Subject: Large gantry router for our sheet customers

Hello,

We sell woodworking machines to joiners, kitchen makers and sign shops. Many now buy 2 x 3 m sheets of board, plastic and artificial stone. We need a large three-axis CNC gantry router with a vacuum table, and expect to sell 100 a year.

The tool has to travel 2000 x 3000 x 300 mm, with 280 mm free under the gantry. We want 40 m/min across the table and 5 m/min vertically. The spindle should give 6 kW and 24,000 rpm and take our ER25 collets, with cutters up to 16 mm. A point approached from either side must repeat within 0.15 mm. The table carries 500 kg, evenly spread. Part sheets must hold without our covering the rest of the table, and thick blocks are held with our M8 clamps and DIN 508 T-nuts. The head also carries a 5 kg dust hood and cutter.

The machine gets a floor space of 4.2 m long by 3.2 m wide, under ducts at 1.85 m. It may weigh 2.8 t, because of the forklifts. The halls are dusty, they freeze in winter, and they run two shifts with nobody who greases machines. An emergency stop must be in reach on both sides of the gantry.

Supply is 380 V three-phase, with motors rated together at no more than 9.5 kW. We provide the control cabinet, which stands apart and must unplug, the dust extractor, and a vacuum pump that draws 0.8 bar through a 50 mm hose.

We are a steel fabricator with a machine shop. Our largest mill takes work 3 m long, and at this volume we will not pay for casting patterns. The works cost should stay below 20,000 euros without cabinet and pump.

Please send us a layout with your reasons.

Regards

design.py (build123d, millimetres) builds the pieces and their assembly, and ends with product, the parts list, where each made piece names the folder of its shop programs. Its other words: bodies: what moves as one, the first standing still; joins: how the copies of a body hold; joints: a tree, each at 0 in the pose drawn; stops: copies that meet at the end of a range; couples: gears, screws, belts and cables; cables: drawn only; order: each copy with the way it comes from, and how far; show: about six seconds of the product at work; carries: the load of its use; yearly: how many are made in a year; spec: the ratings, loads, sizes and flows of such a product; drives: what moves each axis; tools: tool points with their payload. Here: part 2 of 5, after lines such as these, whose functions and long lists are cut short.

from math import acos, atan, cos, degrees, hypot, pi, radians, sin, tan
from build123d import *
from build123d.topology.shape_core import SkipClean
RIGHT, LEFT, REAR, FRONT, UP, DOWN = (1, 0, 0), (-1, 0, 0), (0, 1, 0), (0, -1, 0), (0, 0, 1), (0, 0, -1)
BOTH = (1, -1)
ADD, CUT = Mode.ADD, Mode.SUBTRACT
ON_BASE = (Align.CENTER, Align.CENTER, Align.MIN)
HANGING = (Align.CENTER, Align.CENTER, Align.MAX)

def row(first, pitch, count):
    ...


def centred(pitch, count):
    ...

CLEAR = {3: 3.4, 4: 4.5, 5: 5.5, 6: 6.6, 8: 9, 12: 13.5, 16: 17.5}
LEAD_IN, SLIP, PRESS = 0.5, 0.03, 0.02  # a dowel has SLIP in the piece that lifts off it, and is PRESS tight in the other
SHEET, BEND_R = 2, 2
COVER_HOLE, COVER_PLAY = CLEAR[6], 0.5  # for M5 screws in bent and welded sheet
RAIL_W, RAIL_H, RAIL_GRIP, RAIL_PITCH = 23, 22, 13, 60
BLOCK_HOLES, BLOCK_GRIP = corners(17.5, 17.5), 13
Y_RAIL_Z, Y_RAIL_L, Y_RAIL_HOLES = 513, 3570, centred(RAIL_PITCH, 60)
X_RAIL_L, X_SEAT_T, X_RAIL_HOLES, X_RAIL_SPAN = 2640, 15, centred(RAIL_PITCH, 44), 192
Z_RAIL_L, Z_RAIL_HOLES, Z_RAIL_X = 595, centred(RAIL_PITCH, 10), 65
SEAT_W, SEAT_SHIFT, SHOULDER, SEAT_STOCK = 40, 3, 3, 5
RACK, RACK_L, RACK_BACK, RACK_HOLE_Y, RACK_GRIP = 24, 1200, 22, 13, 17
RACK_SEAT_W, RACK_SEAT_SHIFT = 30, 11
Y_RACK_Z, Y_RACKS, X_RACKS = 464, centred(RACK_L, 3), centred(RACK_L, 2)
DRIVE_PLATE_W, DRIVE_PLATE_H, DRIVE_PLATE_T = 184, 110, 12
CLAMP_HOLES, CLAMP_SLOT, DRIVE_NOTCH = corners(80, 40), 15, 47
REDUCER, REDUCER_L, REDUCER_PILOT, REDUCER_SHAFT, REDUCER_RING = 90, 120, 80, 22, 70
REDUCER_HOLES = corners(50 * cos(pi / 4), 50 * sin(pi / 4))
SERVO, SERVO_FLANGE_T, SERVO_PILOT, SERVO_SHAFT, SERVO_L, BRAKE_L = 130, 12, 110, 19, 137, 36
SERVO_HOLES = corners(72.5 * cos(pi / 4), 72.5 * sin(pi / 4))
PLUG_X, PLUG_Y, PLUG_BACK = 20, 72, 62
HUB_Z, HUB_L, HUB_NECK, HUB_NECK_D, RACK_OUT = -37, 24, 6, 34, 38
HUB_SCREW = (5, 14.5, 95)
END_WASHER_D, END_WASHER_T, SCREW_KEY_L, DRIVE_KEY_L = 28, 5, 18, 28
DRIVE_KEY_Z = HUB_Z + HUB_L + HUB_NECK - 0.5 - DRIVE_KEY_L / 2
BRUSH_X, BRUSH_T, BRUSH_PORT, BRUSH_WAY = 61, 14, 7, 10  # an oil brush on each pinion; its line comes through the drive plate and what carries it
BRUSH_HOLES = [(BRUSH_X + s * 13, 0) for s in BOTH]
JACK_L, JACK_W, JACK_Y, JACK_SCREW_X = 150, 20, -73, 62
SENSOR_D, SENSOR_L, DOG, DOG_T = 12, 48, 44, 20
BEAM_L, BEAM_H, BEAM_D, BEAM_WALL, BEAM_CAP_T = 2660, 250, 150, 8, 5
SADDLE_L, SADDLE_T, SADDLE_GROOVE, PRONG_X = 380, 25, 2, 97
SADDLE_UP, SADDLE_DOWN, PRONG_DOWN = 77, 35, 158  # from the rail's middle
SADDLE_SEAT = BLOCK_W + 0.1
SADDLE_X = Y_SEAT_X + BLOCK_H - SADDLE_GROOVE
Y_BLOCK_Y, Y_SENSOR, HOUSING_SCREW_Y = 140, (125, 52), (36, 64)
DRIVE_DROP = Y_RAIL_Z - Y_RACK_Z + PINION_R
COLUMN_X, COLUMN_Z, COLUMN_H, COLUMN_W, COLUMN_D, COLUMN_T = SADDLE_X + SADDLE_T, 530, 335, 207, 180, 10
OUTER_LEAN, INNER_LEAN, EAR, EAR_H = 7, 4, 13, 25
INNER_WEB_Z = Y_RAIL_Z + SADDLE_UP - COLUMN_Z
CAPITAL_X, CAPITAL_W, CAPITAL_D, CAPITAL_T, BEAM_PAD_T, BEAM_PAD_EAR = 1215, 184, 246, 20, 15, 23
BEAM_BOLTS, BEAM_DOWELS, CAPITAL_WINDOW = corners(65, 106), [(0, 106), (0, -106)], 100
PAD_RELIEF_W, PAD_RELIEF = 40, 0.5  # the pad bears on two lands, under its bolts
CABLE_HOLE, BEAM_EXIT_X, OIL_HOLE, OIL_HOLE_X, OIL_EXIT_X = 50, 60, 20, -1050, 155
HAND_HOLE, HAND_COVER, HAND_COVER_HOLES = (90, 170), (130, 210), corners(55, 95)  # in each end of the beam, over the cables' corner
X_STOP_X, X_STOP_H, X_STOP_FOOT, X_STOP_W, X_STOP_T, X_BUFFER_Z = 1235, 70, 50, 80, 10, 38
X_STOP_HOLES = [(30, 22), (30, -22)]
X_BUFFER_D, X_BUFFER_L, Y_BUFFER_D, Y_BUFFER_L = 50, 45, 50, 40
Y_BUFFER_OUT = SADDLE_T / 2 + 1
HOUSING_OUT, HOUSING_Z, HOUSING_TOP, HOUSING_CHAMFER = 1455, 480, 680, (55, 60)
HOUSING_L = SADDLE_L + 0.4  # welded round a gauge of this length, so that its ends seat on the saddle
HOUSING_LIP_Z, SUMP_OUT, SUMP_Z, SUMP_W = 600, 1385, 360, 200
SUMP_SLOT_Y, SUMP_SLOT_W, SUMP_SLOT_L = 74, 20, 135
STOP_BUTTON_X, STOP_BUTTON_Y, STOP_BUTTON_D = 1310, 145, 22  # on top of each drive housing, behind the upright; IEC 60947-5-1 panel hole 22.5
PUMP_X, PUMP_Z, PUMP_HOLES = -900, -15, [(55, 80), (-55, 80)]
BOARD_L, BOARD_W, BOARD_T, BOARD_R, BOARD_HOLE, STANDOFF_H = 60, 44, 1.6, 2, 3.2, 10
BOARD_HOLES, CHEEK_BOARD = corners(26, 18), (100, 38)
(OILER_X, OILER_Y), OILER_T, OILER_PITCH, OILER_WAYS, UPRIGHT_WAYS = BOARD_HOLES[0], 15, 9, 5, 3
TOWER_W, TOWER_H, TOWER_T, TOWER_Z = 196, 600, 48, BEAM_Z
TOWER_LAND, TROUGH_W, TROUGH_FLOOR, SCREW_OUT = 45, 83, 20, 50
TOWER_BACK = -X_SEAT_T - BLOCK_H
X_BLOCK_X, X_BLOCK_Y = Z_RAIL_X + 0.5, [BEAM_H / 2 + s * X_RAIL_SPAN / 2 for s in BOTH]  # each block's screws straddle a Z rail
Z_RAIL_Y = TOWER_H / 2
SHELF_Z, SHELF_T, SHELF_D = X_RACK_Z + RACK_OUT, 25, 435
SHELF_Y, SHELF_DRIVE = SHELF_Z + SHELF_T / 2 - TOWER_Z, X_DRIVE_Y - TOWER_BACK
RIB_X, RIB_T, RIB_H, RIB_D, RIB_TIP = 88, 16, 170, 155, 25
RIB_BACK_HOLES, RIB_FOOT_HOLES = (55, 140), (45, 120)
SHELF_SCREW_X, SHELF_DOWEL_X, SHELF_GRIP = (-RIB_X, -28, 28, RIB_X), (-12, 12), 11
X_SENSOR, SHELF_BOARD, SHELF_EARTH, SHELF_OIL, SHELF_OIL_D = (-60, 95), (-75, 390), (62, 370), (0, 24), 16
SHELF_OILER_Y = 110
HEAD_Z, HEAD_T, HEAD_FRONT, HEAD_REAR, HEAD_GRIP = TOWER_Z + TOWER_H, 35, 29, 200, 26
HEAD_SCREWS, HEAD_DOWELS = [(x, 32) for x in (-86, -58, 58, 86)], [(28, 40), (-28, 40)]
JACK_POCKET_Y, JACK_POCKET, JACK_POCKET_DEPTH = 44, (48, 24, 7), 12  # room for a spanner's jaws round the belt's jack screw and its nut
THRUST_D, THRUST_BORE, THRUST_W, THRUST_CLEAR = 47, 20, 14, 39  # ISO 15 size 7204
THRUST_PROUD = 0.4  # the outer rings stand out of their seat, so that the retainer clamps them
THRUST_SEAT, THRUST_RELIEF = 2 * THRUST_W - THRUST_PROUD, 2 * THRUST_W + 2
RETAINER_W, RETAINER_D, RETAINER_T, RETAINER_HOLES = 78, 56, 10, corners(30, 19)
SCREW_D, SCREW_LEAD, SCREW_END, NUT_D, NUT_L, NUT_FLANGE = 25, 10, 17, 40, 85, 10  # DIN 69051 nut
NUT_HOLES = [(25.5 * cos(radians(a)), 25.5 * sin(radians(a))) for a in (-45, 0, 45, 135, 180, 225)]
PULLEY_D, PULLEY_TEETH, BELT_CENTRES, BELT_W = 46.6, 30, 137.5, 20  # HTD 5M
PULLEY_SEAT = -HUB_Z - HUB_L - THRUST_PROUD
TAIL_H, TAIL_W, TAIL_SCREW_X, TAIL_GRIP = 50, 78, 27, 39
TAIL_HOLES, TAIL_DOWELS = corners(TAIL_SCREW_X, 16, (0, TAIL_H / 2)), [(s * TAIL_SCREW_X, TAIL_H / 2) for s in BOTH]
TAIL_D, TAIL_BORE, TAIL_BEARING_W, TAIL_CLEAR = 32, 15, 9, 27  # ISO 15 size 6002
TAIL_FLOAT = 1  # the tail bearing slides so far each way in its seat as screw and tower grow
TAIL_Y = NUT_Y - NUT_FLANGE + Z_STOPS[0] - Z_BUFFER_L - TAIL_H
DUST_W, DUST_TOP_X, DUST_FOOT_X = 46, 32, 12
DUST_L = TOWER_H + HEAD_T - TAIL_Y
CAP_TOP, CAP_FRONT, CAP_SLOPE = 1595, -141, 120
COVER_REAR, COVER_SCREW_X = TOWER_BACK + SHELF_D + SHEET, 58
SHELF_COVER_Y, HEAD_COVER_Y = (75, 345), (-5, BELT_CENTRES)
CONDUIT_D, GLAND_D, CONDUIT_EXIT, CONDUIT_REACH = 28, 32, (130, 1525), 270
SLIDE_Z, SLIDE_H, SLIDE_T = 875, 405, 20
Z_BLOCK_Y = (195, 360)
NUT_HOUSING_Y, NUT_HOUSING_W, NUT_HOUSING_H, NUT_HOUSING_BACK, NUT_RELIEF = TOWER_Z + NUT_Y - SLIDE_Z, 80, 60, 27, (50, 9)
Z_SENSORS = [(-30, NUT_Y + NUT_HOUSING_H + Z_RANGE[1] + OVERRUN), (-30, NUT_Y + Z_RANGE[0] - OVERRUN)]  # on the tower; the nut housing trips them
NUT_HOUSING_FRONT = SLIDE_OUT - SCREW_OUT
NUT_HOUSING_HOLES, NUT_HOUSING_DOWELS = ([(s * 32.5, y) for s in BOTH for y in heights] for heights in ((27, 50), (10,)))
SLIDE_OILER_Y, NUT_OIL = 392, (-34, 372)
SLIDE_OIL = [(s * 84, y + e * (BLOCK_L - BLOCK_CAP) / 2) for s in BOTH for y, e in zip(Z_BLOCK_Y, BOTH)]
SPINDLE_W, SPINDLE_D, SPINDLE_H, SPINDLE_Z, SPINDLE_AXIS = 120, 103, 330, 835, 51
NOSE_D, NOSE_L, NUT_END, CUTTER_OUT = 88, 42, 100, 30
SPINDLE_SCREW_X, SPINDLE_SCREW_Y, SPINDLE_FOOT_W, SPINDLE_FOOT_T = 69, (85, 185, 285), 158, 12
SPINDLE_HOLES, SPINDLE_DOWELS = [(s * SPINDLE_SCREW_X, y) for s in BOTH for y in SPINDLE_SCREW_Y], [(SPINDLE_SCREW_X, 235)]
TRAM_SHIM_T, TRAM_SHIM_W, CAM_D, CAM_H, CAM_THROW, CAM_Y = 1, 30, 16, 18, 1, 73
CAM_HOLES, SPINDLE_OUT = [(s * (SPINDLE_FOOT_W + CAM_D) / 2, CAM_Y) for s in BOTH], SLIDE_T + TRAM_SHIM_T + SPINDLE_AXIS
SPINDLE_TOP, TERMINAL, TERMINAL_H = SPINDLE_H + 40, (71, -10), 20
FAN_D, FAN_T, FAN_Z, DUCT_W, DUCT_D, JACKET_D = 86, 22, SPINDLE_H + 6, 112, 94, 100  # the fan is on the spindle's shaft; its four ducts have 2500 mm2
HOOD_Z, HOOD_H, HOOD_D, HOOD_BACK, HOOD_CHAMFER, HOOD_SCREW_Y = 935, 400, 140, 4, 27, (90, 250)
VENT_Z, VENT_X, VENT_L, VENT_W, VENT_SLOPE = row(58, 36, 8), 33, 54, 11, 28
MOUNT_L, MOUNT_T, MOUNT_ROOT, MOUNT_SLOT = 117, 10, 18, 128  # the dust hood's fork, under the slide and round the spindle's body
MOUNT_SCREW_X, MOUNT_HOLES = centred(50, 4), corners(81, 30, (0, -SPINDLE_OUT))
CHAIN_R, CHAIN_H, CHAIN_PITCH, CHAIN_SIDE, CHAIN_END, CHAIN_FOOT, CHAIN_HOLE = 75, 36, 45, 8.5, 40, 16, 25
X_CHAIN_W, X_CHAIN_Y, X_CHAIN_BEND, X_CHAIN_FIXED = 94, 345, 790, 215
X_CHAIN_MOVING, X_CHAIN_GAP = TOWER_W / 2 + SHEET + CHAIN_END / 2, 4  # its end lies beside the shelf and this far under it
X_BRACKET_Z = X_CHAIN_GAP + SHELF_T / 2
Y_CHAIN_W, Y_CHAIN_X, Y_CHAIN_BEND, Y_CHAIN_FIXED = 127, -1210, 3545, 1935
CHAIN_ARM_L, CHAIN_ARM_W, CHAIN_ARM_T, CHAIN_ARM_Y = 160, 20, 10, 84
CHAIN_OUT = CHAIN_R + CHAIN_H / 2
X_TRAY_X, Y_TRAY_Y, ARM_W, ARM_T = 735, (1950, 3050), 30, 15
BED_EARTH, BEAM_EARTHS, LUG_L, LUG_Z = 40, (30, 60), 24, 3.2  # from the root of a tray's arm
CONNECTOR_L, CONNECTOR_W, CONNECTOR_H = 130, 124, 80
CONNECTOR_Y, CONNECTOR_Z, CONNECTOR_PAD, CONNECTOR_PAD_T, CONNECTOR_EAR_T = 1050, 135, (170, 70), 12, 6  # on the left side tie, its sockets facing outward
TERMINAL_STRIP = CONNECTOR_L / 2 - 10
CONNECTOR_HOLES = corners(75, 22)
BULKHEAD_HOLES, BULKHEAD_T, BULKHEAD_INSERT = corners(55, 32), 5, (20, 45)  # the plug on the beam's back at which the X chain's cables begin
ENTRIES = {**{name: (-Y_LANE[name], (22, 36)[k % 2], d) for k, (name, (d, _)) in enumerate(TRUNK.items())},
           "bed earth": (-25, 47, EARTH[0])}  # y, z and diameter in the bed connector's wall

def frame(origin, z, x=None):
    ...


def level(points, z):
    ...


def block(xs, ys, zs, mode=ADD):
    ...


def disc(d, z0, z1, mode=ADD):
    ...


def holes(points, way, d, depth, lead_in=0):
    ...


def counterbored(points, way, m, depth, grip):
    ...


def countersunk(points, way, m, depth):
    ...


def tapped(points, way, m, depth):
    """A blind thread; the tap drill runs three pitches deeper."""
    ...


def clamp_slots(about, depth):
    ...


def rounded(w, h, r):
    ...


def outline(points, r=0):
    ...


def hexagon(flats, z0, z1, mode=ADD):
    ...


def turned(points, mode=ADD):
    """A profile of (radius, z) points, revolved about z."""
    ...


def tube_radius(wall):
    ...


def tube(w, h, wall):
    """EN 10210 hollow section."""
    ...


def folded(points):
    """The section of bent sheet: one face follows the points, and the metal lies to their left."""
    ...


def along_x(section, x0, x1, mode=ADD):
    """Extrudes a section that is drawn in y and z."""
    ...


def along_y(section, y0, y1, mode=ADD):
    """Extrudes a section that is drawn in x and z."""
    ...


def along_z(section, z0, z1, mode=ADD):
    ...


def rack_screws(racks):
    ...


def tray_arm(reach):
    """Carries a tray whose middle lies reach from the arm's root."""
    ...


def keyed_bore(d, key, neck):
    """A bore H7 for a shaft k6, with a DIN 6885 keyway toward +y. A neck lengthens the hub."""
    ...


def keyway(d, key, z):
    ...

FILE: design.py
def make_drive_plate():
    with BuildPart() as plate:
        along_z(rounded(DRIVE_PLATE_W, DRIVE_PLATE_H, 6), -DRIVE_PLATE_T, 0)
        holes([(0, 0, 0)], UP, REDUCER_PILOT, DRIVE_PLATE_T, LEAD_IN)
        holes(level(CLAMP_HOLES, 0), UP, 8, DRIVE_PLATE_T)
        countersunk(level(REDUCER_HOLES, -DRIVE_PLATE_T), DOWN, 6, DRIVE_PLATE_T)
        holes(level(BRUSH_HOLES, 0), UP, 4, DRIVE_PLATE_T)
        holes([(BRUSH_X, 0, 0)], UP, BRUSH_PORT, DRIVE_PLATE_T)
    return plate.part


def make_jack_bar():
    with BuildPart() as bar:
        Box(JACK_L, JACK_W, DRIVE_PLATE_T, align=HANGING)
        holes([(s * JACK_SCREW_X, 0, 0) for s in BOTH], UP, 8, DRIVE_PLATE_T)
        holes([(0, -JACK_W / 2, -DRIVE_PLATE_T / 2)], FRONT, 6, JACK_W)
    return bar.part


def make_ring(d, bore, width):
    """A sealed bearing, stator, brake or encoder inside a bought unit."""
    with BuildPart() as ring:
        disc(d, 0, width)
        chamfer(ring.edges().filter_by(GeomType.CIRCLE), LEAD_IN)
        disc(bore, 0, width, CUT)
    return ring.part


def make_reducer_housing():
    with BuildPart() as housing:
        turned([(0, -6), (REDUCER_PILOT / 2 - 1, -6), (REDUCER_PILOT / 2 - 0.01, -5), (REDUCER_PILOT / 2 - 0.01, 0), (43, 0), (43, 72), (0, 72)])
        along_z(rounded(REDUCER, REDUCER, 6), 0, 10)
        along_z(rounded(REDUCER, REDUCER, 10), 72, REDUCER_L - 18)
        along_z(rounded(SERVO, SERVO, 8), REDUCER_L - 18, REDUCER_L)
        turned([(0, -6), (15.1, -6), (15.1, 2), (27.5, 2), (27.5, 15), (24, 15), (24, 21), (27.5, 21), (27.5, 34), (REDUCER_RING / 2, 34), (REDUCER_RING / 2, 68), (20.05, 68),
                (20.05, 76), (26, 76), (26, REDUCER_L - 7), (SERVO_PILOT / 2, REDUCER_L - 7), (SERVO_PILOT / 2, REDUCER_L), (0, REDUCER_L)], CUT)
        holes(level(REDUCER_HOLES, 0), DOWN, 6, 10)
        holes(level(SERVO_HOLES, REDUCER_L), UP, 8, 18)
        holes([(REDUCER / 2, *HUB_SCREW[1:])], RIGHT, 10, REDUCER / 2)  # lets the key at the hub's screw
    return housing.part


def make_reducer_carrier(ratio):
    """The output shaft, with the carrier and its three planets at their pitch circles."""
    sun = REDUCER_RING / (ratio - 1)
    planet, shoulder = (REDUCER_RING - sun) / 2, HUB_Z + HUB_L + HUB_NECK
    with BuildPart() as carrier:
        turned([(0, HUB_Z + 1), (10.5, HUB_Z + 1), (REDUCER_SHAFT / 2, HUB_Z + 1.5), (REDUCER_SHAFT / 2, shoulder), (15, shoulder), (15, 34.1), (19, 34.1), (19, 36),
                (33, 36), (33, 45), (0, 45)])
        with PolarLocations((sun + planet) / 2, 3):
            disc(8, 45, 46)
            disc(planet - 1, 46, 66)
        block((-3, 3), (REDUCER_SHAFT / 2 - 3.5, REDUCER_SHAFT), (HUB_Z, DRIVE_KEY_Z + DRIVE_KEY_L / 2), CUT)
        holes([(0, 0, HUB_Z + 1)], DOWN, 6, 16)
    return carrier.part


def make_reducer_sun(ratio):
    """The sun wheel, with the slit hub that clamps the motor's shaft."""
    x, y, z = HUB_SCREW
    with BuildPart() as sun:
        disc(REDUCER_RING / (ratio - 1), 46, 68.5)
        disc(40, 68.5, REDUCER_L - 10)
        disc(SERVO_SHAFT, REDUCER_L - 42, REDUCER_L, CUT)
        block((-0.5, 0.5), (0, 20), (z - 9, REDUCER_L), CUT)
        block((-20, 20), (0, 20), (z - 10, z - 9), CUT)
        counterbored([(20, y, z)], RIGHT, 5, 20, x)
        holes([(0, y, z)], RIGHT, 5, 20)
    return sun.part


def make_servo_housing(length):
    """130 mm servo flange: pilot 110, four holes on a 145 circle. Its plugs face the flange."""
    body, w, c = length - 30, 60, 28
    with BuildPart() as housing:
        turned([(0, -6), (SERVO_PILOT / 2 - 1, -6), (SERVO_PILOT / 2 - 0.01, -5), (SERVO_PILOT / 2 - 0.01, 0), (0, 0)])
        along_z(rounded(SERVO, SERVO, 8), 0, SERVO_FLANGE_T)
        along_z(outline([(w, c - w), (w, w - c), (w - c, w), (c - w, w), (-w, w - c), (-w, c - w), (c - w, -w), (w - c, -w)], 4), SERVO_FLANGE_T, body)
        with PolarLocations(w, 4):
            with Locations(*[(0, y, SERVO_FLANGE_T + 10) for y in centred(10, 3)]):
                Box(6, 4, body - SERVO_FLANGE_T - 20, align=ON_BASE, mode=CUT)
        turned([(0, body), (42, body), (42, length - 4), (38, length), (0, length)])
        block((PLUG_X - 10, PLUG_X + 10), (w - 2, PLUG_Y + 7), (length - PLUG_BACK, body - 2))
        block((-PLUG_X - 8, 8 - PLUG_X), (30, PLUG_Y + 6), (body, length - 8))
        block((-PLUG_X - 8, 8 - PLUG_X), (PLUG_Y - 6, PLUG_Y + 6), (length - PLUG_BACK, body))
        turned([(0, -6), (12.6, -6), (12.6, 0), (26, 0), (26, 15), (52, 15), (52, body - 18), (23.5, body - 18), (23.5, body - 4), (12.6, body - 4), (12.6, body), (30, body),
                (30, length - 4), (0, length - 4)], CUT)
        holes(level(SERVO_HOLES, SERVO_FLANGE_T), UP, CLEAR[8], SERVO_FLANGE_T)
    return housing.part


def make_servo_rotor(length):
    body = length - 30
    with BuildPart() as rotor:
        turned([(0, -40), (SERVO_SHAFT / 2 - 1, -40), (SERVO_SHAFT / 2, -39), (SERVO_SHAFT / 2, -7), (12.5, -7), (12.5, 15.1), (15, 15.1), (15, 24), (30, 24), (30, 80), (12.5, 80),
                (12.5, body - 18.1), (10, body - 18.1), (10, body - 1), (4.5, body - 1), (4.5, length - 8), (0, length - 8)])
    return rotor.part


# ================================================================ Gantry


def saddle_outline(stock=0):
    """Both ends are milled for the housing, and are cut with this stock."""
    l, corner, notch = SADDLE_L / 2, 3, DRIVE_NOTCH + 3 - DRIVE_DROP
    half = [(l - corner, SADDLE_UP), (l + stock, SADDLE_UP - corner - stock), (l + stock, corner + stock - SADDLE_DOWN), (l - corner, -SADDLE_DOWN),
            (PRONG_X, -SADDLE_DOWN), (PRONG_X, -PRONG_DOWN), (DRIVE_NOTCH, -PRONG_DOWN), (DRIVE_NOTCH, notch)]
    with BuildSketch() as section:
        add(outline(half + [(-x, y) for x, y in half[::-1]]))
        fillet(section.vertices().filter_by_position(Axis.X, -PRONG_X - 1, PRONG_X + 1), corner)
    return section.sketch


def make_saddle():
    """x runs along the rail, y up from its middle, z outward."""
    l = SADDLE_L / 2
    with BuildPart() as saddle:
        along_z(saddle_outline(), 0, SADDLE_T)
        block((-l, l), (-SADDLE_SEAT / 2, SADDLE_SEAT / 2), (0, SADDLE_GROOVE), CUT)
        counterbored([(s * Y_BLOCK_Y + x, y, SADDLE_T) for s in BOTH for x, y in BLOCK_HOLES], UP, 6, SADDLE_T, BLOCK_GRIP + SADDLE_GROOVE)
        clamp_slots((0, -DRIVE_DROP), SADDLE_T)
        holes([(s * JACK_SCREW_X, JACK_Y - DRIVE_DROP, SADDLE_T) for s in BOTH], UP, CLEAR[8], SADDLE_T)
        holes([(s * Y_SENSOR[0], Y_SENSOR[1], SADDLE_T) for s in BOTH], UP, SENSOR_D, SADDLE_T)
        holes([(BRUSH_X, -DRIVE_DROP, SADDLE_T)], UP, BRUSH_WAY, SADDLE_T)
        for s in BOTH:
            tapped([(s * l, y, SADDLE_T / 2) for y in HOUSING_SCREW_Y], (s, 0, 0), 5, 11)
            tapped([(s * l, 0, Y_BUFFER_OUT)], (s, 0, 0), 8, 12)
    return saddle.part


def make_column_cheek():
    neck = (COLUMN_H - EAR_H - INNER_WEB_Z) * tan(radians(INNER_LEAN))
    top = COLUMN_W - COLUMN_H * tan(radians(OUTER_LEAN))
    with BuildPart() as cheek:
        along_z(outline([(0, 0), (COLUMN_W, 0), (top, COLUMN_H), (-EAR, COLUMN_H), (-EAR, COLUMN_H - 3), (neck, COLUMN_H - EAR_H), (0, INNER_WEB_Z)]), -COLUMN_T / 2, COLUMN_T / 2)
        holes([(CHEEK_BOARD[0] + x, CHEEK_BOARD[1] + y, COLUMN_T / 2) for x, y in BOARD_HOLES], UP, 3, COLUMN_T)
    return cheek.part


def column_web(height):
    block((COLUMN_T - COLUMN_D / 2, COLUMN_D / 2 - COLUMN_T), (1.5, height - 0.5), (-COLUMN_T, 0))


def make_outer_web():
    with BuildPart() as web:
        column_web(COLUMN_H)
    return web.part


def make_inner_web():
    with BuildPart() as web:
        column_web(COLUMN_H - INNER_WEB_Z)
    return web.part


def make_capital():
    with BuildPart() as plate:
        along_z(rounded(CAPITAL_W, CAPITAL_D, 10), 0, CAPITAL_T)
        along_z(rounded(CAPITAL_WINDOW, CAPITAL_WINDOW, 20), 0, CAPITAL_T, CUT)
        holes(level(BEAM_BOLTS, CAPITAL_T), UP, CLEAR[12], CAPITAL_T)
        holes(level(BEAM_DOWELS, CAPITAL_T), UP, 8 - PRESS, CAPITAL_T)
    return plate.part


def make_beam_pad():
    with BuildPart() as pad:
        along_z(Pos(-BEAM_PAD_EAR / 2, 0) * rounded(CAPITAL_W + BEAM_PAD_EAR, CAPITAL_D, 10), 0, BEAM_PAD_T)
        along_z(rounded(CAPITAL_WINDOW, CAPITAL_WINDOW, 20), 0, BEAM_PAD_T, CUT)
        block((-PAD_RELIEF_W / 2, PAD_RELIEF_W / 2), (-CAPITAL_D / 2, CAPITAL_D / 2), (0, PAD_RELIEF), CUT)
        holes(level(BEAM_BOLTS, BEAM_PAD_T), UP, 12, BEAM_PAD_T)
        holes(level(BEAM_DOWELS, BEAM_PAD_T), UP, 8 + SLIP, BEAM_PAD_T)
    return pad.part


def make_beam():
    half = BEAM_L / 2 - BEAM_CAP_T
    with BuildPart() as beam:
        along_x(tube(BEAM_D, BEAM_H, BEAM_WALL), -half, half)
        holes([(s * CAPITAL_X, 0, -BEAM_H / 2) for s in BOTH], DOWN, CABLE_HOLE, BEAM_WALL)
        holes([(BEAM_EXIT_X, BEAM_D / 2, 0)], REAR, CABLE_HOLE, BEAM_WALL)
        holes([(s * (X_STOP_X + x), y, BEAM_H / 2) for s in BOTH for x, y in X_STOP_HOLES], UP, 8, BEAM_WALL)
        holes([(PUMP_X + x, BEAM_D / 2, PUMP_Z + z) for x, z in PUMP_HOLES], REAR, 6, BEAM_WALL)
        holes([(BEAM_EXIT_X + x, BEAM_D / 2, z) for x, z in BULKHEAD_HOLES], REAR, 6, BEAM_WALL)
        holes([(x, BEAM_D / 2, 0) for x in (OIL_HOLE_X, OIL_EXIT_X)], REAR, OIL_HOLE, BEAM_WALL)
    return beam.part


def make_beam_cap():
    with BuildPart() as cap:
        along_z(rounded(BEAM_D, BEAM_H, tube_radius(BEAM_WALL)), 0, BEAM_CAP_T)
        along_z(rounded(*HAND_HOLE, 15), 0, BEAM_CAP_T, CUT)
        holes(level(HAND_COVER_HOLES, BEAM_CAP_T), UP, 5, BEAM_CAP_T)
    return cap.part


def make_hand_hole_cover():
    with BuildPart() as cover:
        along_z(rounded(*HAND_COVER, 8), 0, SHEET)
        holes(level(HAND_COVER_HOLES, SHEET), UP, CLEAR[5], SHEET)
    return cover.part


def make_x_rail_seat():
    """The rail's middle lies on y, and x points down."""
    upper, lower, ends = SEAT_SHIFT - SEAT_W / 2, SEAT_SHIFT + SEAT_W / 2, (-X_RAIL_L / 2, X_RAIL_L / 2)
    with BuildPart() as seat:
        block((upper, lower), ends, (-X_SEAT_T, SHOULDER))
        block((upper, RAIL_W / 2), ends, (0, SHOULDER), CUT)
        holes([(0, y, 0) for y in X_RAIL_HOLES], UP, 6, X_SEAT_T)
    return seat.part


def make_x_rack_seat():
    """The racks' pitch line lies on x."""
    edge, root, ends = RACK_SEAT_SHIFT - RACK_SEAT_W / 2, RACK_SEAT_SHIFT + RACK_SEAT_W / 2, (X_RACKS[0] - RACK_L / 2, X_RACKS[-1] + RACK_L / 2)
    with BuildPart() as seat:
        block(ends, (edge, root), (-X_SEAT_T, SHOULDER))
        block(ends, (edge, RACK_BACK), (0, SHOULDER), CUT)
        holes([(x, RACK_HOLE_Y, 0) for x in rack_screws(X_RACKS)], UP, 6, X_SEAT_T)
    return seat.part


def make_x_tray_arm():
    with BuildPart() as arm:
        tray_arm(X_CHAIN_Y - BEAM_D)
        holes([(x, 0, 0) for x in BEAM_EARTHS], UP, 6, ARM_T)
    return arm.part


def make_chain_arm():
    with BuildPart() as arm:
        block((0, CHAIN_ARM_L), (-CHAIN_ARM_W / 2, CHAIN_ARM_W / 2), (-CHAIN_ARM_T, 0))
        holes([(-Y_CHAIN_X - SADDLE_X + s * CHAIN_HOLE, 0, 0) for s in BOTH], UP, CLEAR[6], CHAIN_ARM_T)
    return arm.part


def make_x_stop():
    with BuildPart() as stop:
        along_y(outline([(0, 0), (X_STOP_FOOT, 0), (X_STOP_FOOT, X_STOP_T), (X_STOP_T, X_STOP_T), (X_STOP_T, X_STOP_H), (0, X_STOP_H)]), -X_STOP_W / 2, X_STOP_W / 2)
        holes(level(X_STOP_HOLES, X_STOP_T), UP, CLEAR[8], X_STOP_T)
        holes([(0, 0, X_BUFFER_Z)], LEFT, 8, X_STOP_T)
    return stop.part


def make_buffer(d, length, stud):
    with BuildPart() as buffer:
        disc(d, 0, length)
        fillet(buffer.edges().sort_by(Axis.Z)[-1], d / 4)
        disc(stud, -10, 0)
    return buffer.part


def housing_profile():
    """The outside of a drive housing, from its bottom round to its top, measured from the saddle's outer face."""
    out, h = HOUSING_OUT - COLUMN_X, HOUSING_TOP - HOUSING_Z
    return [(out, 0), (out, h - HOUSING_CHAMFER[1]), (out - HOUSING_CHAMFER[0], h), (2, h)]


def make_housing_shell():
    neck = COLUMN_W - (HOUSING_TOP - SHEET - COLUMN_Z) * tan(radians(OUTER_LEAN)) + 2
    with BuildPart() as shell:
        along_y(folded([(SUMP_OUT - COLUMN_X, 0), *housing_profile(), (2, HOUSING_LIP_Z - HOUSING_Z)]), -HOUSING_L / 2, HOUSING_L / 2)
        block((0, neck), (-COLUMN_D / 2 - 2, COLUMN_D / 2 + 2), (HOUSING_LIP_Z - HOUSING_Z, HOUSING_TOP), CUT)
        holes([(STOP_BUTTON_X - COLUMN_X, STOP_BUTTON_Y, HOUSING_TOP - HOUSING_Z)], UP, STOP_BUTTON_D + 0.5, SHEET)
    return shell.part


def make_left_housing_shell():
    with BuildPart() as shell:
        mirror(make_housing_shell(), Plane.XZ)
    return shell.part


def make_housing_end():
    tab, clear = Y_RAIL_Z - HOUSING_Z, Y_BUFFER_D / 2 + 3
    notch = Y_BUFFER_OUT - SADDLE_T + clear
    points = [(notch, 0), *housing_profile(), (2, tab + SADDLE_UP), (-SADDLE_T, tab + SADDLE_UP), (-SADDLE_T, tab + clear), (notch, tab + clear)]
    with BuildPart() as end:
        along_z(outline(points, BEND_R + SHEET), -SHEET / 2, SHEET / 2)
        holes([(-SADDLE_T / 2, tab + y, SHEET / 2) for y in HOUSING_SCREW_Y], UP, COVER_HOLE, SHEET)
    return end.part


def make_housing_floor():
    l, w, drop = HOUSING_L / 2, SUMP_W / 2, SUMP_Z - HOUSING_Z
    with BuildPart() as floor:
        along_x(folded([(-l, 0), (-w, 0), (-w, drop), (w, drop), (w, 0), (l, 0)]), 2, SUMP_OUT - COLUMN_X)
        block((0, SUMP_SLOT_L), (SUMP_SLOT_Y - SUMP_SLOT_W / 2, SUMP_SLOT_Y + SUMP_SLOT_W / 2), (drop, drop + SHEET), CUT)
    return floor.part


def make_sump_end():
    with BuildPart() as end:
        along_z(rounded(SUMP_W, HOUSING_Z - SUMP_Z, BEND_R + SHEET), 0, SHEET)
    return end.part


# ================================================================ Carriage


def shelf_screw_points():
    return [(x, SHELF_Y) for x in SHELF_SCREW_X] + [(s * RIB_X, SHELF_Y + SHELF_T / 2 + h) for s in BOTH for h in RIB_BACK_HOLES]


def x_block_points():
    return [(s * X_BLOCK_X + a, y + b) for y in X_BLOCK_Y for s in BOTH for a, b in BLOCK_HOLES]


def make_tower():
    shoulder = Z_RAIL_X + RAIL_W / 2
    with BuildPart() as tower:
        block((-TOWER_W / 2, TOWER_W / 2), (0, TOWER_H), (0, TOWER_T))
        block((-shoulder, shoulder), (0, TOWER_H), (TOWER_LAND, TOWER_T), CUT)
        block((-TROUGH_W / 2, TROUGH_W / 2), (0, TOWER_H), (TROUGH_FLOOR, TOWER_T), CUT)
        counterbored(level(x_block_points(), TOWER_T), UP, 6, TOWER_T, BLOCK_GRIP)
        counterbored(level(shelf_screw_points(), TOWER_T), UP, 8, TOWER_T, SHELF_GRIP)
        tapped([(s * Z_RAIL_X, Z_RAIL_Y + y, TOWER_LAND) for s in BOTH for y in Z_RAIL_HOLES], UP, 6, 14)
        tapped([(x, TAIL_Y + y, TROUGH_FLOOR) for x, y in TAIL_HOLES], UP, 6, 13)
        holes([(x, TAIL_Y + y, TROUGH_FLOOR) for x, y in TAIL_DOWELS], UP, 6 - PRESS, TROUGH_FLOOR)
        holes([(x, SHELF_Y, TROUGH_FLOOR) for x in SHELF_DOWEL_X], UP, 6 - PRESS, TROUGH_FLOOR)
        holes(level(Z_SENSORS, TROUGH_FLOOR), UP, SENSOR_D, TROUGH_FLOOR)
        tapped([(x, TOWER_H, SCREW_OUT - y) for x, y in HEAD_SCREWS], REAR, 8, 17)
        holes([(x, TOWER_H, SCREW_OUT - y) for x, y in HEAD_DOWELS], REAR, 6 - PRESS, 12)
    return tower.part


def drive_notch(y, end, thickness):
    """Lets a reducer at y in from the plate's rear end."""
    along_z(Pos(0, y - DRIVE_NOTCH - 5 + end / 2) * rounded(2 * DRIVE_NOTCH, end, 9), 0, thickness, CUT)
    clamp_slots((0, y), thickness)


def shelf_board_points():
    return [(SHELF_BOARD[0] + y, SHELF_BOARD[1] + x) for x, y in BOARD_HOLES]


def make_shelf():
    w = TOWER_W / 2
    with BuildPart() as shelf:
        block((-w, w), (0, SHELF_D), (0, SHELF_T))
        drive_notch(SHELF_DRIVE, SHELF_D, SHELF_T)
        holes([(s * JACK_SCREW_X, SHELF_DRIVE - JACK_Y, SHELF_T) for s in BOTH], UP, CLEAR[8], SHELF_T)
        tapped([(w, X_CHAIN_Y - TOWER_BACK + s * CHAIN_HOLE, SHELF_T / 2) for s in BOTH], RIGHT, 6, 15)
        tapped([(*SHELF_EARTH, SHELF_T)], UP, 6, 16)
        tapped([(COVER_SCREW_X, SHELF_D, SHELF_T / 2)], REAR, 5, 10)
        holes([(*SHELF_OIL, SHELF_T)], UP, SHELF_OIL_D, SHELF_T)
        holes([(-BRUSH_X, SHELF_DRIVE, SHELF_T)], UP, BRUSH_WAY, SHELF_T)
        tapped([(s * OILER_X, SHELF_OILER_Y, SHELF_T) for s in BOTH], UP, 3, 8)
        holes([(*X_SENSOR, SHELF_T)], UP, SENSOR_D, SHELF_T)
        counterbored([(s * RIB_X, y, 0) for s in BOTH for y in RIB_FOOT_HOLES], DOWN, 8, SHELF_T, SHELF_T - 9)
        tapped(level(shelf_board_points(), SHELF_T), UP, 3, 8)
        tapped([(x, 0, SHELF_T / 2) for x in SHELF_SCREW_X], FRONT, 8, 17)
        holes([(x, 0, SHELF_T / 2) for x in SHELF_DOWEL_X], FRONT, 6 + SLIP, 12)
        for s in BOTH:
            tapped([(s * w, y, SHELF_T / 2) for y in SHELF_COVER_Y], (s, 0, 0), 5, 10)
    return shelf.part


def make_rib():
    with BuildPart() as rib:
        along_z(outline([(0, 0), (RIB_D, 0), (RIB_D, RIB_TIP), (RIB_TIP, RIB_H), (0, RIB_H)]), -RIB_T / 2, RIB_T / 2)
        tapped([(0, h, 0) for h in RIB_BACK_HOLES], LEFT, 8, 17)
        tapped([(y, 0, 0) for y in RIB_FOOT_HOLES], FRONT, 8, 17)
    return rib.part


def make_head_plate():
    """The ball screw's axis is z."""
    w = TOWER_W / 2
    with BuildPart() as plate:
        block((-w, w), (-HEAD_FRONT, HEAD_REAR), (0, HEAD_T))
        drive_notch(BELT_CENTRES, HEAD_REAR, HEAD_T)
        holes([(s * JACK_SCREW_X, BELT_CENTRES + JACK_Y, HEAD_T) for s in BOTH], UP, CLEAR[8], HEAD_T)
        along_z(Pos(0, JACK_POCKET_Y) * rounded(*JACK_POCKET), HEAD_T - JACK_POCKET_DEPTH, HEAD_T, CUT)
        holes([(0, 0, HEAD_T)], UP, TAIL_CLEAR, HEAD_T)
        holes([(0, 0, HEAD_T)], UP, THRUST_CLEAR, THRUST_RELIEF)
        holes([(0, 0, HEAD_T)], UP, THRUST_D, THRUST_SEAT, LEAD_IN)
        tapped(level(RETAINER_HOLES, HEAD_T), UP, 5, 12)
        counterbored(level(HEAD_SCREWS, HEAD_T), UP, 8, HEAD_T, HEAD_GRIP)
        holes(level(HEAD_DOWELS, 0), DOWN, 6 + SLIP, 12)
        tapped([(s * DUST_TOP_X, -HEAD_FRONT, 12) for s in BOTH], FRONT, 4, 8)
        for s in BOTH:
            tapped([(s * w, y, HEAD_T / 2) for y in HEAD_COVER_Y], (s, 0, 0), 5, 10)
    return plate.part


def make_bearing_retainer():
    with BuildPart() as plate:
        along_z(rounded(RETAINER_W, RETAINER_D, 6), 0, RETAINER_T)
        disc(THRUST_CLEAR, 0, RETAINER_T, CUT)
        countersunk(level(RETAINER_HOLES, RETAINER_T), UP, 5, RETAINER_T)
    return plate.part

def make_tail_block():
    """It carries the tail bearing and the lower buffer, whose thrust goes through two dowels."""
    rear = SCREW_OUT - TROUGH_FLOOR
    with BuildPart() as support:
        block((-TAIL_W / 2, TAIL_W / 2), (-HEAD_FRONT, rear), (0, TAIL_H))
        holes([(0, 0, TAIL_H)], UP, TAIL_CLEAR, TAIL_H)
        holes([(0, 0, TAIL_H)], UP, TAIL_D, TAIL_BEARING_W + 2 * TAIL_FLOAT, LEAD_IN)
        counterbored([(x, -HEAD_FRONT, z) for x, z in TAIL_HOLES], FRONT, 6, HEAD_FRONT + rear, TAIL_GRIP)
        holes([(x, rear, z) for x, z in TAIL_DOWELS], REAR, 6 + SLIP, 12)
        tapped([(s * DUST_FOOT_X, -HEAD_FRONT, TAIL_H / 2) for s in BOTH], FRONT, 4, 8)
    return support.part


def dust_strip_points():
    return [(s * DUST_FOOT_X, TAIL_H / 2) for s in BOTH] + [(s * DUST_TOP_X, DUST_L - HEAD_T + 12) for s in BOTH]


def make_dust_strip():
    half = [(DUST_W / 2, 0), (DUST_W / 2, DUST_L - HEAD_T + 2), (DUST_TOP_X + 8, DUST_L - HEAD_T + 2), (DUST_TOP_X + 8, DUST_L)]
    with BuildPart() as strip:
        along_z(outline(half + [(-x, y) for x, y in half[::-1]], 2), 0, SHEET)
        holes(level(dust_strip_points(), SHEET), UP, CLEAR[4], SHEET)
    return strip.part


def make_ball_screw():
    """z = 0 is the top of the thrust bearings."""
    tail, seat, end = TAIL_Y + TAIL_H - TAIL_FLOAT - TOWER_H - HEAD_T - THRUST_PROUD, PULLEY_SEAT, PULLEY_SEAT + HUB_L - 1
    journal, shoulder = (TAIL_BORE + PRESS / 2) / 2, tail + TAIL_FLOAT + 3
    with BuildPart() as screw:
        turned([(0, tail - 11), (7, tail - 11), (journal, tail - 10.5), (journal, tail), (9.5, tail), (9.5, shoulder), (SCREW_D / 2, shoulder), (SCREW_D / 2, -2 * THRUST_W),
                (THRUST_BORE / 2, -2 * THRUST_W), (THRUST_BORE / 2, seat), (SCREW_END / 2, seat), (SCREW_END / 2, end - LEAD_IN), (SCREW_END / 2 - LEAD_IN, end), (0, end)])
        keyway(SCREW_END, 5, (seat + end) / 2)
        holes([(0, 0, end)], UP, 6, 16)
    return screw.part


def make_ball_nut():
    with BuildPart() as nut:
        disc(62, -NUT_FLANGE, 0)
        block((-32, 32), (-24, 24), (-NUT_FLANGE, 0), Mode.INTERSECT)
        turned([(0, 0), (NUT_D / 2 - 0.01, 0), (NUT_D / 2 - 0.01, NUT_L - NUT_FLANGE - 1), (NUT_D / 2 - 1, NUT_L - NUT_FLANGE), (0, NUT_L - NUT_FLANGE)])
        disc(SCREW_D + 0.1, -NUT_FLANGE, NUT_L, CUT)
        holes(level(NUT_HOLES, 0), UP, CLEAR[6], NUT_FLANGE)
    return nut.part


def make_thrust_outer_ring():
    """With its balls and cage."""
    with BuildPart() as ring:
        add(make_ring(THRUST_D, 37, THRUST_W))
        with Locations((0, 0, THRUST_W / 2)):
            Torus((THRUST_D + THRUST_BORE) / 4, 4)
    return ring.part


def make_thrust_inner_ring():
    with BuildPart() as ring:
        add(make_ring(30, THRUST_BORE, THRUST_W))
        with Locations((0, 0, THRUST_W / 2)):
            Torus((THRUST_D + THRUST_BORE) / 4, 4.04, mode=CUT)
    return ring.part


def make_locknut():
    with BuildPart() as nut:
        add(make_ring(32, THRUST_BORE, 12))
        with PolarLocations(16, 4):
            Box(4, 4, 12, align=ON_BASE, mode=CUT)
    return nut.part


def make_pulley(bore, key, neck=0):
    with BuildPart() as pulley:
        disc(PULLEY_D, 0, HUB_L)
        with PolarLocations(PULLEY_D / 2 - 0.6, PULLEY_TEETH):
            disc(3, 0, HUB_L, CUT)
        disc(PULLEY_D + 7, 0, 1.5)
        disc(PULLEY_D + 7, HUB_L - 1.5, HUB_L)
        keyed_bore(bore, key, neck)
    return pulley.part


def make_belt():
    with BuildPart() as belt:
        with BuildSketch():
            SlotCenterToCenter(BELT_CENTRES, PULLEY_D + 4, rotation=90)
            SlotCenterToCenter(BELT_CENTRES, PULLEY_D + 0.04, rotation=90, mode=CUT)
        extrude(amount=BELT_W / 2, both=True)
    return belt.part


def motor_cover_profile():
    """From the rear edge over the top to the front lip: y from the beam's face, z from the shelf's underside."""
    top = CAP_TOP - SHELF_Z
    return [(COVER_REAR, 0), (COVER_REAR, top - CAP_SLOPE), (COVER_REAR - CAP_SLOPE, top), (CAP_FRONT, top), (CAP_FRONT, HEAD_Z - SHELF_Z)]


def motor_cover_points():
    return [(TOWER_BACK + y, SHELF_T / 2) for y in SHELF_COVER_Y] + [(TOWER_BACK - SCREW_OUT + y, HEAD_Z + HEAD_T / 2 - SHELF_Z) for y in HEAD_COVER_Y]


def make_motor_cover():
    """With the left side welded to it, it lifts off belt, drives and board; the right side stays, with the conduit."""
    with BuildPart() as cover:
        along_x(folded(motor_cover_profile()), -TOWER_W / 2, TOWER_W / 2 - COVER_PLAY)
        holes([(COVER_SCREW_X, COVER_REAR, SHELF_T / 2)], REAR, COVER_HOLE, SHEET)
        with Locations(*[(0, COVER_REAR, z) for z in row(110, 24, 6)]):  # cooling slots
            Box(120, 2 * SHEET, 8, mode=CUT)
    return cover.part


def make_left_cover_side():
    with BuildPart() as side:
        along_z(outline([*motor_cover_profile(), (TOWER_BACK, HEAD_Z - SHELF_Z), (TOWER_BACK, 0)], BEND_R + SHEET), 0, SHEET)
        holes(level(motor_cover_points(), SHEET), UP, COVER_HOLE, SHEET)
    return side.part


def make_right_cover_side():
    with BuildPart() as side:
        add(make_left_cover_side())
        holes([(CONDUIT_EXIT[0], CONDUIT_EXIT[1] - SHELF_Z, SHEET)], UP, GLAND_D + 0.5, SHEET)
        block((X_CHAIN_Y - CHAIN_HOLE - 10, COVER_REAR), (0, SHELF_T), (0, SHEET), CUT)  # clears the chain's bracket
    return side.part


# ================================================================ Slide and spindle


def slide_screw_points():
    blocks = [(s * Z_RAIL_X + a, y + b) for y in Z_BLOCK_Y for s in BOTH for a, b in BLOCK_HOLES]
    return blocks, [(x, NUT_HOUSING_Y + y) for x, y in NUT_HOUSING_HOLES]


def make_slide():
    """x runs across, y up from its foot, z forward from its back."""
    w = TOWER_W / 2
    with BuildPart() as slide:
        along_z(Pos(0, SLIDE_H / 2) * rounded(TOWER_W, SLIDE_H, 4), 0, SLIDE_T)
        counterbored(level(sum(slide_screw_points(), []), SLIDE_T), UP, 6, SLIDE_T, BLOCK_GRIP)
        holes([(x, NUT_HOUSING_Y + y, SLIDE_T) for x, y in NUT_HOUSING_DOWELS], UP, 6 + SLIP, SLIDE_T)
        holes(level(SPINDLE_HOLES, SLIDE_T), UP, 8, SLIDE_T)
        holes(level(SPINDLE_DOWELS, SLIDE_T), UP, 8 - PRESS, SLIDE_T)
        holes(level(CAM_HOLES, SLIDE_T), UP, 6, SLIDE_T)
        holes(level([*SLIDE_OIL, NUT_OIL], SLIDE_T), UP, CLEAR[6], SLIDE_T)
        tapped([(s * OILER_X, SLIDE_OILER_Y, SLIDE_T) for s in BOTH], UP, 3, 8)
        tapped([(x, 0, SLIDE_T / 2) for x in MOUNT_SCREW_X], FRONT, 6, 17)
        for s in BOTH:
            tapped([(s * w, y, SLIDE_T / 2) for y in HOOD_SCREW_Y], (s, 0, 0), 5, 10)
    return slide.part


def make_tram_shim():
    with BuildPart() as shim:
        along_z(rounded(SPINDLE_FOOT_W - 2, TRAM_SHIM_W, 10), 0, TRAM_SHIM_T)
        holes([(s * SPINDLE_SCREW_X, 0, TRAM_SHIM_T) for s in BOTH], UP, CLEAR[8], TRAM_SHIM_T)
    return shim.part


def make_tram_cam():
    """Its screw's axis is z."""
    with BuildPart() as cam:
        with Locations((0, CAM_THROW)):
            disc(CAM_D, 0, SPINDLE_FOOT_T)
        hexagon(12, SPINDLE_FOOT_T, CAM_H)
        disc(CLEAR[6], 0, CAM_H, CUT)
    return cam.part


def make_nut_housing():
    w = NUT_HOUSING_W / 2
    with BuildPart() as housing:
        block((-w, w), (-NUT_HOUSING_FRONT, NUT_HOUSING_BACK), (0, NUT_HOUSING_H))
        block((-NUT_RELIEF[0] / 2, NUT_RELIEF[0] / 2), (-NUT_HOUSING_FRONT, NUT_RELIEF[1] - NUT_HOUSING_FRONT), (0, NUT_HOUSING_H), CUT)
        holes([(0, 0, 0)], DOWN, NUT_D, NUT_HOUSING_H, LEAD_IN)
        tapped(level(NUT_HOLES, 0), DOWN, 6, 13)
        tapped([(x, -NUT_HOUSING_FRONT, z) for x, z in NUT_HOUSING_HOLES], FRONT, 6, 14)
        holes([(x, -NUT_HOUSING_FRONT, z) for x, z in NUT_HOUSING_DOWELS], FRONT, 6 - PRESS, 12)
    return housing.part


def make_spindle_housing():
    """z = 0 is the foot of the square body; the mounting face looks to the rear."""
    lift, foot = SLIDE_Z - SPINDLE_Z, SPINDLE_AXIS - SPINDLE_FOOT_T
    with BuildPart() as housing:
        block((-SPINDLE_W / 2, SPINDLE_W / 2), (SPINDLE_AXIS - SPINDLE_D, SPINDLE_AXIS), (0, SPINDLE_TOP))
        chamfer(housing.edges().filter_by(Axis.Z).group_by(Axis.Y)[0], 10)
        block((-SPINDLE_FOOT_W / 2, SPINDLE_FOOT_W / 2), (foot, SPINDLE_AXIS), (lift + 65, lift + 305))
        turned([(0, -NOSE_L), (NOSE_D / 2 - 6, -NOSE_L), (NOSE_D / 2, 6 - NOSE_L), (NOSE_D / 2, 0), (0, 0)])
        along_z(Pos(TERMINAL) * rounded(42, 56, 4), SPINDLE_TOP - 26, SPINDLE_TOP + TERMINAL_H)
        along_z(rounded(DUCT_W, DUCT_D, 10), SPINDLE_H, SPINDLE_TOP - 4, CUT)  # the fan's room
        with BuildSketch() as ducts:
            RectangleRounded(DUCT_W, DUCT_D, 10)
            Circle(JACKET_D / 2, mode=CUT)
            Rectangle(DUCT_W, 16, mode=CUT)
        extrude(ducts.sketch, SPINDLE_H, dir=UP, mode=CUT)
        with BuildSketch() as grille:
            for r in (44, 34, 24):
                Circle(r)
                Circle(r - 7, mode=CUT)
            with PolarLocations(0, 2, angular_range=180):
                Rectangle(DUCT_D, 6, mode=CUT)
        along_z(grille.sketch, SPINDLE_TOP - 4, SPINDLE_TOP, CUT)
        turned([(0, -NOSE_L), (20.1, -NOSE_L), (20.1, -32), (34, -32), (34, 0), (28, 0), (28, 30), (47, 30), (47, 280), (21, 280), (21, 306), (10.1, 306), (10.1, SPINDLE_H),
                (0, SPINDLE_H)], CUT)
        holes([(x, foot, lift + y) for x, y in SPINDLE_HOLES], FRONT, CLEAR[8], SPINDLE_FOOT_T)
        holes([(x, foot, lift + y) for x, y in SPINDLE_DOWELS], FRONT, 8 + SLIP, SPINDLE_FOOT_T)
    return housing.part


def make_spindle_shaft():
    """DIN 6499 ER25 socket, thread M32 x 1.5."""
    end = 8 - NUT_END
    with BuildPart() as shaft:
        turned([(12.5, end), (16, end), (16, end + 18), (17, end + 18), (17, -NOSE_L - 1), (20, -NOSE_L - 1), (20, 0.1), (24, 0.1), (24, 60), (27, 60), (27, 250), (13, 250), (13, 279.9),
                (10, 279.9), (10, FAN_Z + FAN_T), (0, FAN_Z + FAN_T), (0, end + 36), (8.85, end + 36), (8.85, end + 26)])
        for s in BOTH:
            block((15 * s, 20 * s), (-20, 20), (end + 24, end + 38), CUT)  # spanner flats
    return shaft.part


def make_spindle_fan():
    with BuildPart() as fan:
        disc(36, 0, FAN_T)
        with PolarLocations(FAN_D / 2 - 14.5, 7):
            with Locations(Pos(0, 0, FAN_T / 2) * Rot(40, 0, 0)):
                Box(27, 20, 1.5)
        disc(20, 0, FAN_T, CUT)
    return fan.part


def make_collet():
    with BuildPart() as collet:
        turned([(3, -8), (9.7, -8), (12.5, -3), (12.5, 0), (8.85, 26), (3, 26)])
        with PolarLocations(0, 3):
            with Locations((0, 0, -8)):
                Box(30, 0.6, 26, align=ON_BASE, mode=CUT)
    return collet.part


def make_collet_nut():
    with BuildPart() as nut:
        turned([(9.7, 0), (19, 0), (21, 2), (21, 20), (16, 20), (16, 6), (12.5, 6), (12.5, 5)])
        with PolarLocations(21, 6):
            Box(5, 5, 10, align=ON_BASE, mode=CUT)
    return nut.part


def make_cutter():
    """A 6 mm two-flute router bit"""
    with BuildPart() as cutter:
        disc(6, 0, CUTTER_OUT + 30)
        with PolarLocations(2.6, 2):
            disc(3.4, 0, 22, CUT)
    return cutter.part


def make_hood_mount():
    """y runs from the slide's back, and its top lies on z = 0. The dust hood is screwed under its two arms."""
    with BuildPart() as mount:
        block((-TOWER_W / 2, TOWER_W / 2), (-MOUNT_L, 0), (-MOUNT_T, 0))
        along_z(Pos(0, -MOUNT_ROOT - MOUNT_L / 2) * rounded(MOUNT_SLOT, MOUNT_L, 4), -MOUNT_T, 0, CUT)
        holes([(x, -SLIDE_T / 2, 0) for x in MOUNT_SCREW_X], UP, CLEAR[6], MOUNT_T)
        holes(level(MOUNT_HOLES, 0), UP, 6, MOUNT_T)
    return mount.part


def make_spindle_cover():
    """y runs from the slide's back, z up from the cover's lower edge."""
    w, c = TOWER_W / 2 + SHEET, HOOD_CHAMFER
    bend = (BEND_R + SHEET) * tan(pi / 8)
    with BuildPart() as cover:
        along_z(folded([(-w, -HOOD_BACK), (-w, c - HOOD_D), (c - w, -HOOD_D), (w - c, -HOOD_D), (w, c - HOOD_D), (w, -HOOD_BACK)]), 0, HOOD_H)
        block((c - w - 1.5, w - c + 1.5), (-HOOD_D, 3 - HOOD_D), (HOOD_H - c, HOOD_H), CUT)
        slope = outline([(-5, HOOD_H - c), (bend + 1, HOOD_H - c), (hypot(c, c) - bend - 1, HOOD_H), (-5, HOOD_H)])
        for s in BOTH:
            extrude(Plane((s * (w - c), -HOOD_D, 0), x_dir=(s, 1, 0), z_dir=(1, -s, 0)) * slope, 2 * SHEET, both=True, mode=CUT)
        with BuildSketch(Plane.XZ.offset(HOOD_D)):
            for s in BOTH:
                with Locations(*[(s * VENT_X, z) for z in VENT_Z]):
                    SlotOverall(VENT_L, VENT_W, rotation=-s * VENT_SLOPE)
        extrude(amount=-SHEET, mode=CUT)
        holes([(w, -SLIDE_T / 2, SLIDE_Z + y - HOOD_Z) for y in HOOD_SCREW_Y], RIGHT, COVER_HOLE, 2 * w)
    return cover.part


def make_spindle_cover_lid():
    w, c = TOWER_W / 2, HOOD_CHAMFER - SHEET
    knee = HOOD_CHAMFER + 2 - HOOD_D
    with BuildPart() as lid:
        along_x(folded([(-HOOD_BACK, 0), (knee, 0), (knee - c - 1, -c - 1)]), -w, w)
        lip = Plane((0, knee, 0), x_dir=RIGHT, z_dir=(0, -1, 1))
        for s in BOTH:
            extrude(lip * outline([(s * w, -2.5), (s * (w - c), -hypot(c + 1, c + 1) - 0.5), (s * w, -hypot(c + 1, c + 1) - 0.5)]), 2 * SHEET, both=True, mode=CUT)
        with BuildSketch():  # open to the rear, so that the cover comes off the gland with the cables in place
            SlotCenterToCenter(2 * SPINDLE_OUT, GLAND_D + 0.5, rotation=90)
        extrude(amount=-SHEET, mode=CUT)
    return lid.part


# ================================================================ Electrics, chains and oiling


def make_distribution_board():
    with BuildPart() as board:
        along_z(rounded(BOARD_L, BOARD_W, BOARD_R), 0, BOARD_T)
        holes(level(BOARD_HOLES, BOARD_T), UP, BOARD_HOLE, BOARD_T)
    return board.part


def make_standoff():
    with BuildPart() as post:
        hexagon(5.5, 0, STANDOFF_H)
        disc(3, -6, 0)
        disc(3, STANDOFF_H - 7, STANDOFF_H, CUT)
    return post.part


def make_home_switch():
    """M12 x 1 inductive switch; its face lies on z = 0."""
    with BuildPart() as switch:
        turned([(0, 0), (5.5, 0), (SENSOR_D / 2, 0.5), (SENSOR_D / 2, SENSOR_L - 3), (5, SENSOR_L - 3), (3, SENSOR_L), (0, SENSOR_L)])
    return switch.part


def make_stop_button():
    with BuildPart() as button:
        turned([(0, -14), (STOP_BUTTON_D / 2, -14), (STOP_BUTTON_D / 2, 0), (15, 0), (15, 10), (9, 12), (9, 18), (20, 18), (20, 26), (14, 32), (0, 34)])
    return button.part


def make_contact_block():
    with BuildPart() as contacts:
        along_z(rounded(40, 32, 3), -48, 0)
        disc(STOP_BUTTON_D, -14, 0, CUT)
    return contacts.part


def make_bed_connector():
    """A housing with two keyed sockets: one has 4 contacts of 40 A for the spindle and 16 of 16 A for the servos, the other 72 for signals.
    Its entry frame at +x grips each cable, which ends on the terminal strip."""
    l, w = CONNECTOR_L / 2, CONNECTOR_W / 2
    with BuildPart() as box:
        along_z(rounded(CONNECTOR_L, CONNECTOR_W, 8), 0, CONNECTOR_H - 20)
        along_z(rounded(*CONNECTOR_PAD, 6), 0, CONNECTOR_EAR_T)
        for s in BOTH:
            along_z(Pos(0, s * 30) * rounded(110, 44, 6), CONNECTOR_H - 20, CONNECTOR_H)
            along_z(Pos(0, s * 30) * rounded(100, 34, 3), CONNECTOR_H - 16, CONNECTOR_H, CUT)
            block((40, 46), (s * 43, s * 48), (CONNECTOR_H - 16, CONNECTOR_H))
        for s, d, columns, rows in ((1, 4, row(-40, 12, 2), centred(14, 2)), (1, 2.5, row(-12, 7, 8), centred(14, 2)), (-1, 1.6, centred(5, 18), centred(6, 4))):
            holes([(x, s * 30 + y, CONNECTOR_H - 16) for x in columns for y in rows], UP, d, 6)
        block((4 - l, l - 4), (4 - w, w - 4), (10, CONNECTOR_H - 26), CUT)
        for y, z, d in ENTRIES.values():
            holes([(l, y, z)], RIGHT, d + 0.2, 4)
        block((TERMINAL_STRIP - 6, TERMINAL_STRIP), (6 - w, w - 6), (10, 50))
        holes(level(CONNECTOR_HOLES, 0), DOWN, CLEAR[6], CONNECTOR_EAR_T)
    return box.part


def make_gantry_connector():
    """A keyed socket over the beam's cable hole, with its plug latched on. The cables end on both sides of the inserts."""
    first, last = BULKHEAD_INSERT
    with BuildPart() as box:
        along_z(rounded(130, 90, 6), 0, BULKHEAD_T)
        along_z(rounded(90, 76, 8), BULKHEAD_T, first + 10)
        along_z(rounded(86, 72, 10), first + 10, last + 15)
        disc(CABLE_HOLE + 8, last + 15, last + 25)
        for s in BOTH:
            block((-25, 25), (s * 36, s * 43), (first, last))  # latches
        disc(CABLE_HOLE + 10, 0, first, CUT)
        disc(CABLE_HOLE - 2, last, last + 25, CUT)
        holes(level(BULKHEAD_HOLES, BULKHEAD_T), UP, CLEAR[6], BULKHEAD_T)
    return box.part


def make_earth_lug():
    with BuildPart() as lug:
        disc(12, 0, 1)
        block((0, 14), (-3, 3), (0, 1))
        with Locations(frame((12, 0, LUG_Z), RIGHT)):
            disc(6, 0, LUG_L - 12)
        disc(6.4, 0, 1, CUT)
    return lug.part


def chain_holes(x, z):
    """The threaded inserts of a chain's end bracket."""
    return [(x, s * CHAIN_HOLE, z) for s in BOTH]


def make_x_chain_bracket():
    """The end bracket that is screwed to the shelf's edge."""
    w = CHAIN_HOLE + 8
    with BuildPart() as bracket:
        block((TOWER_W / 2 - X_CHAIN_MOVING, CHAIN_END / 2), (-w, w), (0.2, X_BRACKET_Z + 8))
        holes(chain_holes(CHAIN_END / 2, X_BRACKET_Z), RIGHT, CLEAR[6], CHAIN_END + SHEET)
    return bracket.part


def make_y_chain_bracket():
    """The end bracket that is screwed under the chain arm."""
    with BuildPart() as bracket:
        along_z(rounded(CHAIN_END, 2 * CHAIN_HOLE + 16, 3), 0.2, CHAIN_FOOT)
        holes(chain_holes(0, CHAIN_FOOT), UP, 6, 14)
    return bracket.part


def make_chain(width, lower, upper):
    """A cable chain. Its bend's centre is the origin, and its runs lead lower and upper to -x."""
    out, inside, end = CHAIN_OUT, CHAIN_R - CHAIN_H / 2, CHAIN_END / 2
    runs = [Pos(-x, s * CHAIN_R) * Rot(0, 0, s * 90) for s, run in ((-1, lower), (1, upper)) for x in row(0, CHAIN_PITCH, int((run - end) / CHAIN_PITCH) + 1)]
    pivots = runs + [Rot(0, 0, a) * Pos(CHAIN_R, 0) for a in centred(36, 4)]
    with BuildSketch() as band:
        with BuildLine():
            Polyline((0, out), (-upper - end, out), (-upper - end, inside), (0, inside))
            ThreePointArc((0, inside), (inside, 0), (0, -inside))
            Polyline((0, -inside), (-lower - end, -inside), (-lower - end, -out), (0, -out))
            ThreePointArc((0, -out), (out, 0), (0, out))
        make_face()
        with Locations(*pivots):
            Circle(6, mode=CUT)
            with Locations((CHAIN_H / 2, 0), (-CHAIN_H / 2, 0)):
                Rectangle(9, 9, rotation=45, mode=CUT)
    bars = [at * Pos(0, CHAIN_PITCH / 2 * (1 if at.position.Y > 0 else -1)) for at in runs if -at.position.X + CHAIN_PITCH < (upper if at.position.Y > 0 else lower) - end]
    bars += [Rot(0, 0, a) * Pos(CHAIN_R, 0) for a in centred(36, 5)]
    with BuildSketch() as rungs:
        with Locations(*bars):
            with Locations((CHAIN_H / 2 - 3, 0), (3 - CHAIN_H / 2, 0)):
                Rectangle(4, 16)
    inner = width / 2 - CHAIN_SIDE
    with BuildPart() as chain, SkipClean():
        block((-lower - end, end - lower), (-inner, inner), (-out, 8 - out))
        block((-upper - end, end - upper), (-inner, inner), (out - 5, out))
        holes(chain_holes(-lower, -out), DOWN, 6, 8)
        extrude(Plane.XZ * rungs.sketch, inner, both=True)
        extrude([Plane.XZ.offset(y) * band.face() for y in (inner, -width / 2)], CHAIN_SIDE, dir=FRONT, clean=False)
    return chain.part


def make_conduit_gland():
    with BuildPart() as gland:
        disc(GLAND_D, -10, 0)
        hexagon(36, 0, 5)
        turned([(0, 5), (17.5, 5), (17.5, 13), (16, 16), (0, 16)])
        disc(CONDUIT_D + 0.5, -10, 16, CUT)
    return gland.part


def make_gland_nut():
    with BuildPart() as nut:
        hexagon(40, 0, 6)
        disc(GLAND_D, 0, 6, CUT)
    return nut.part
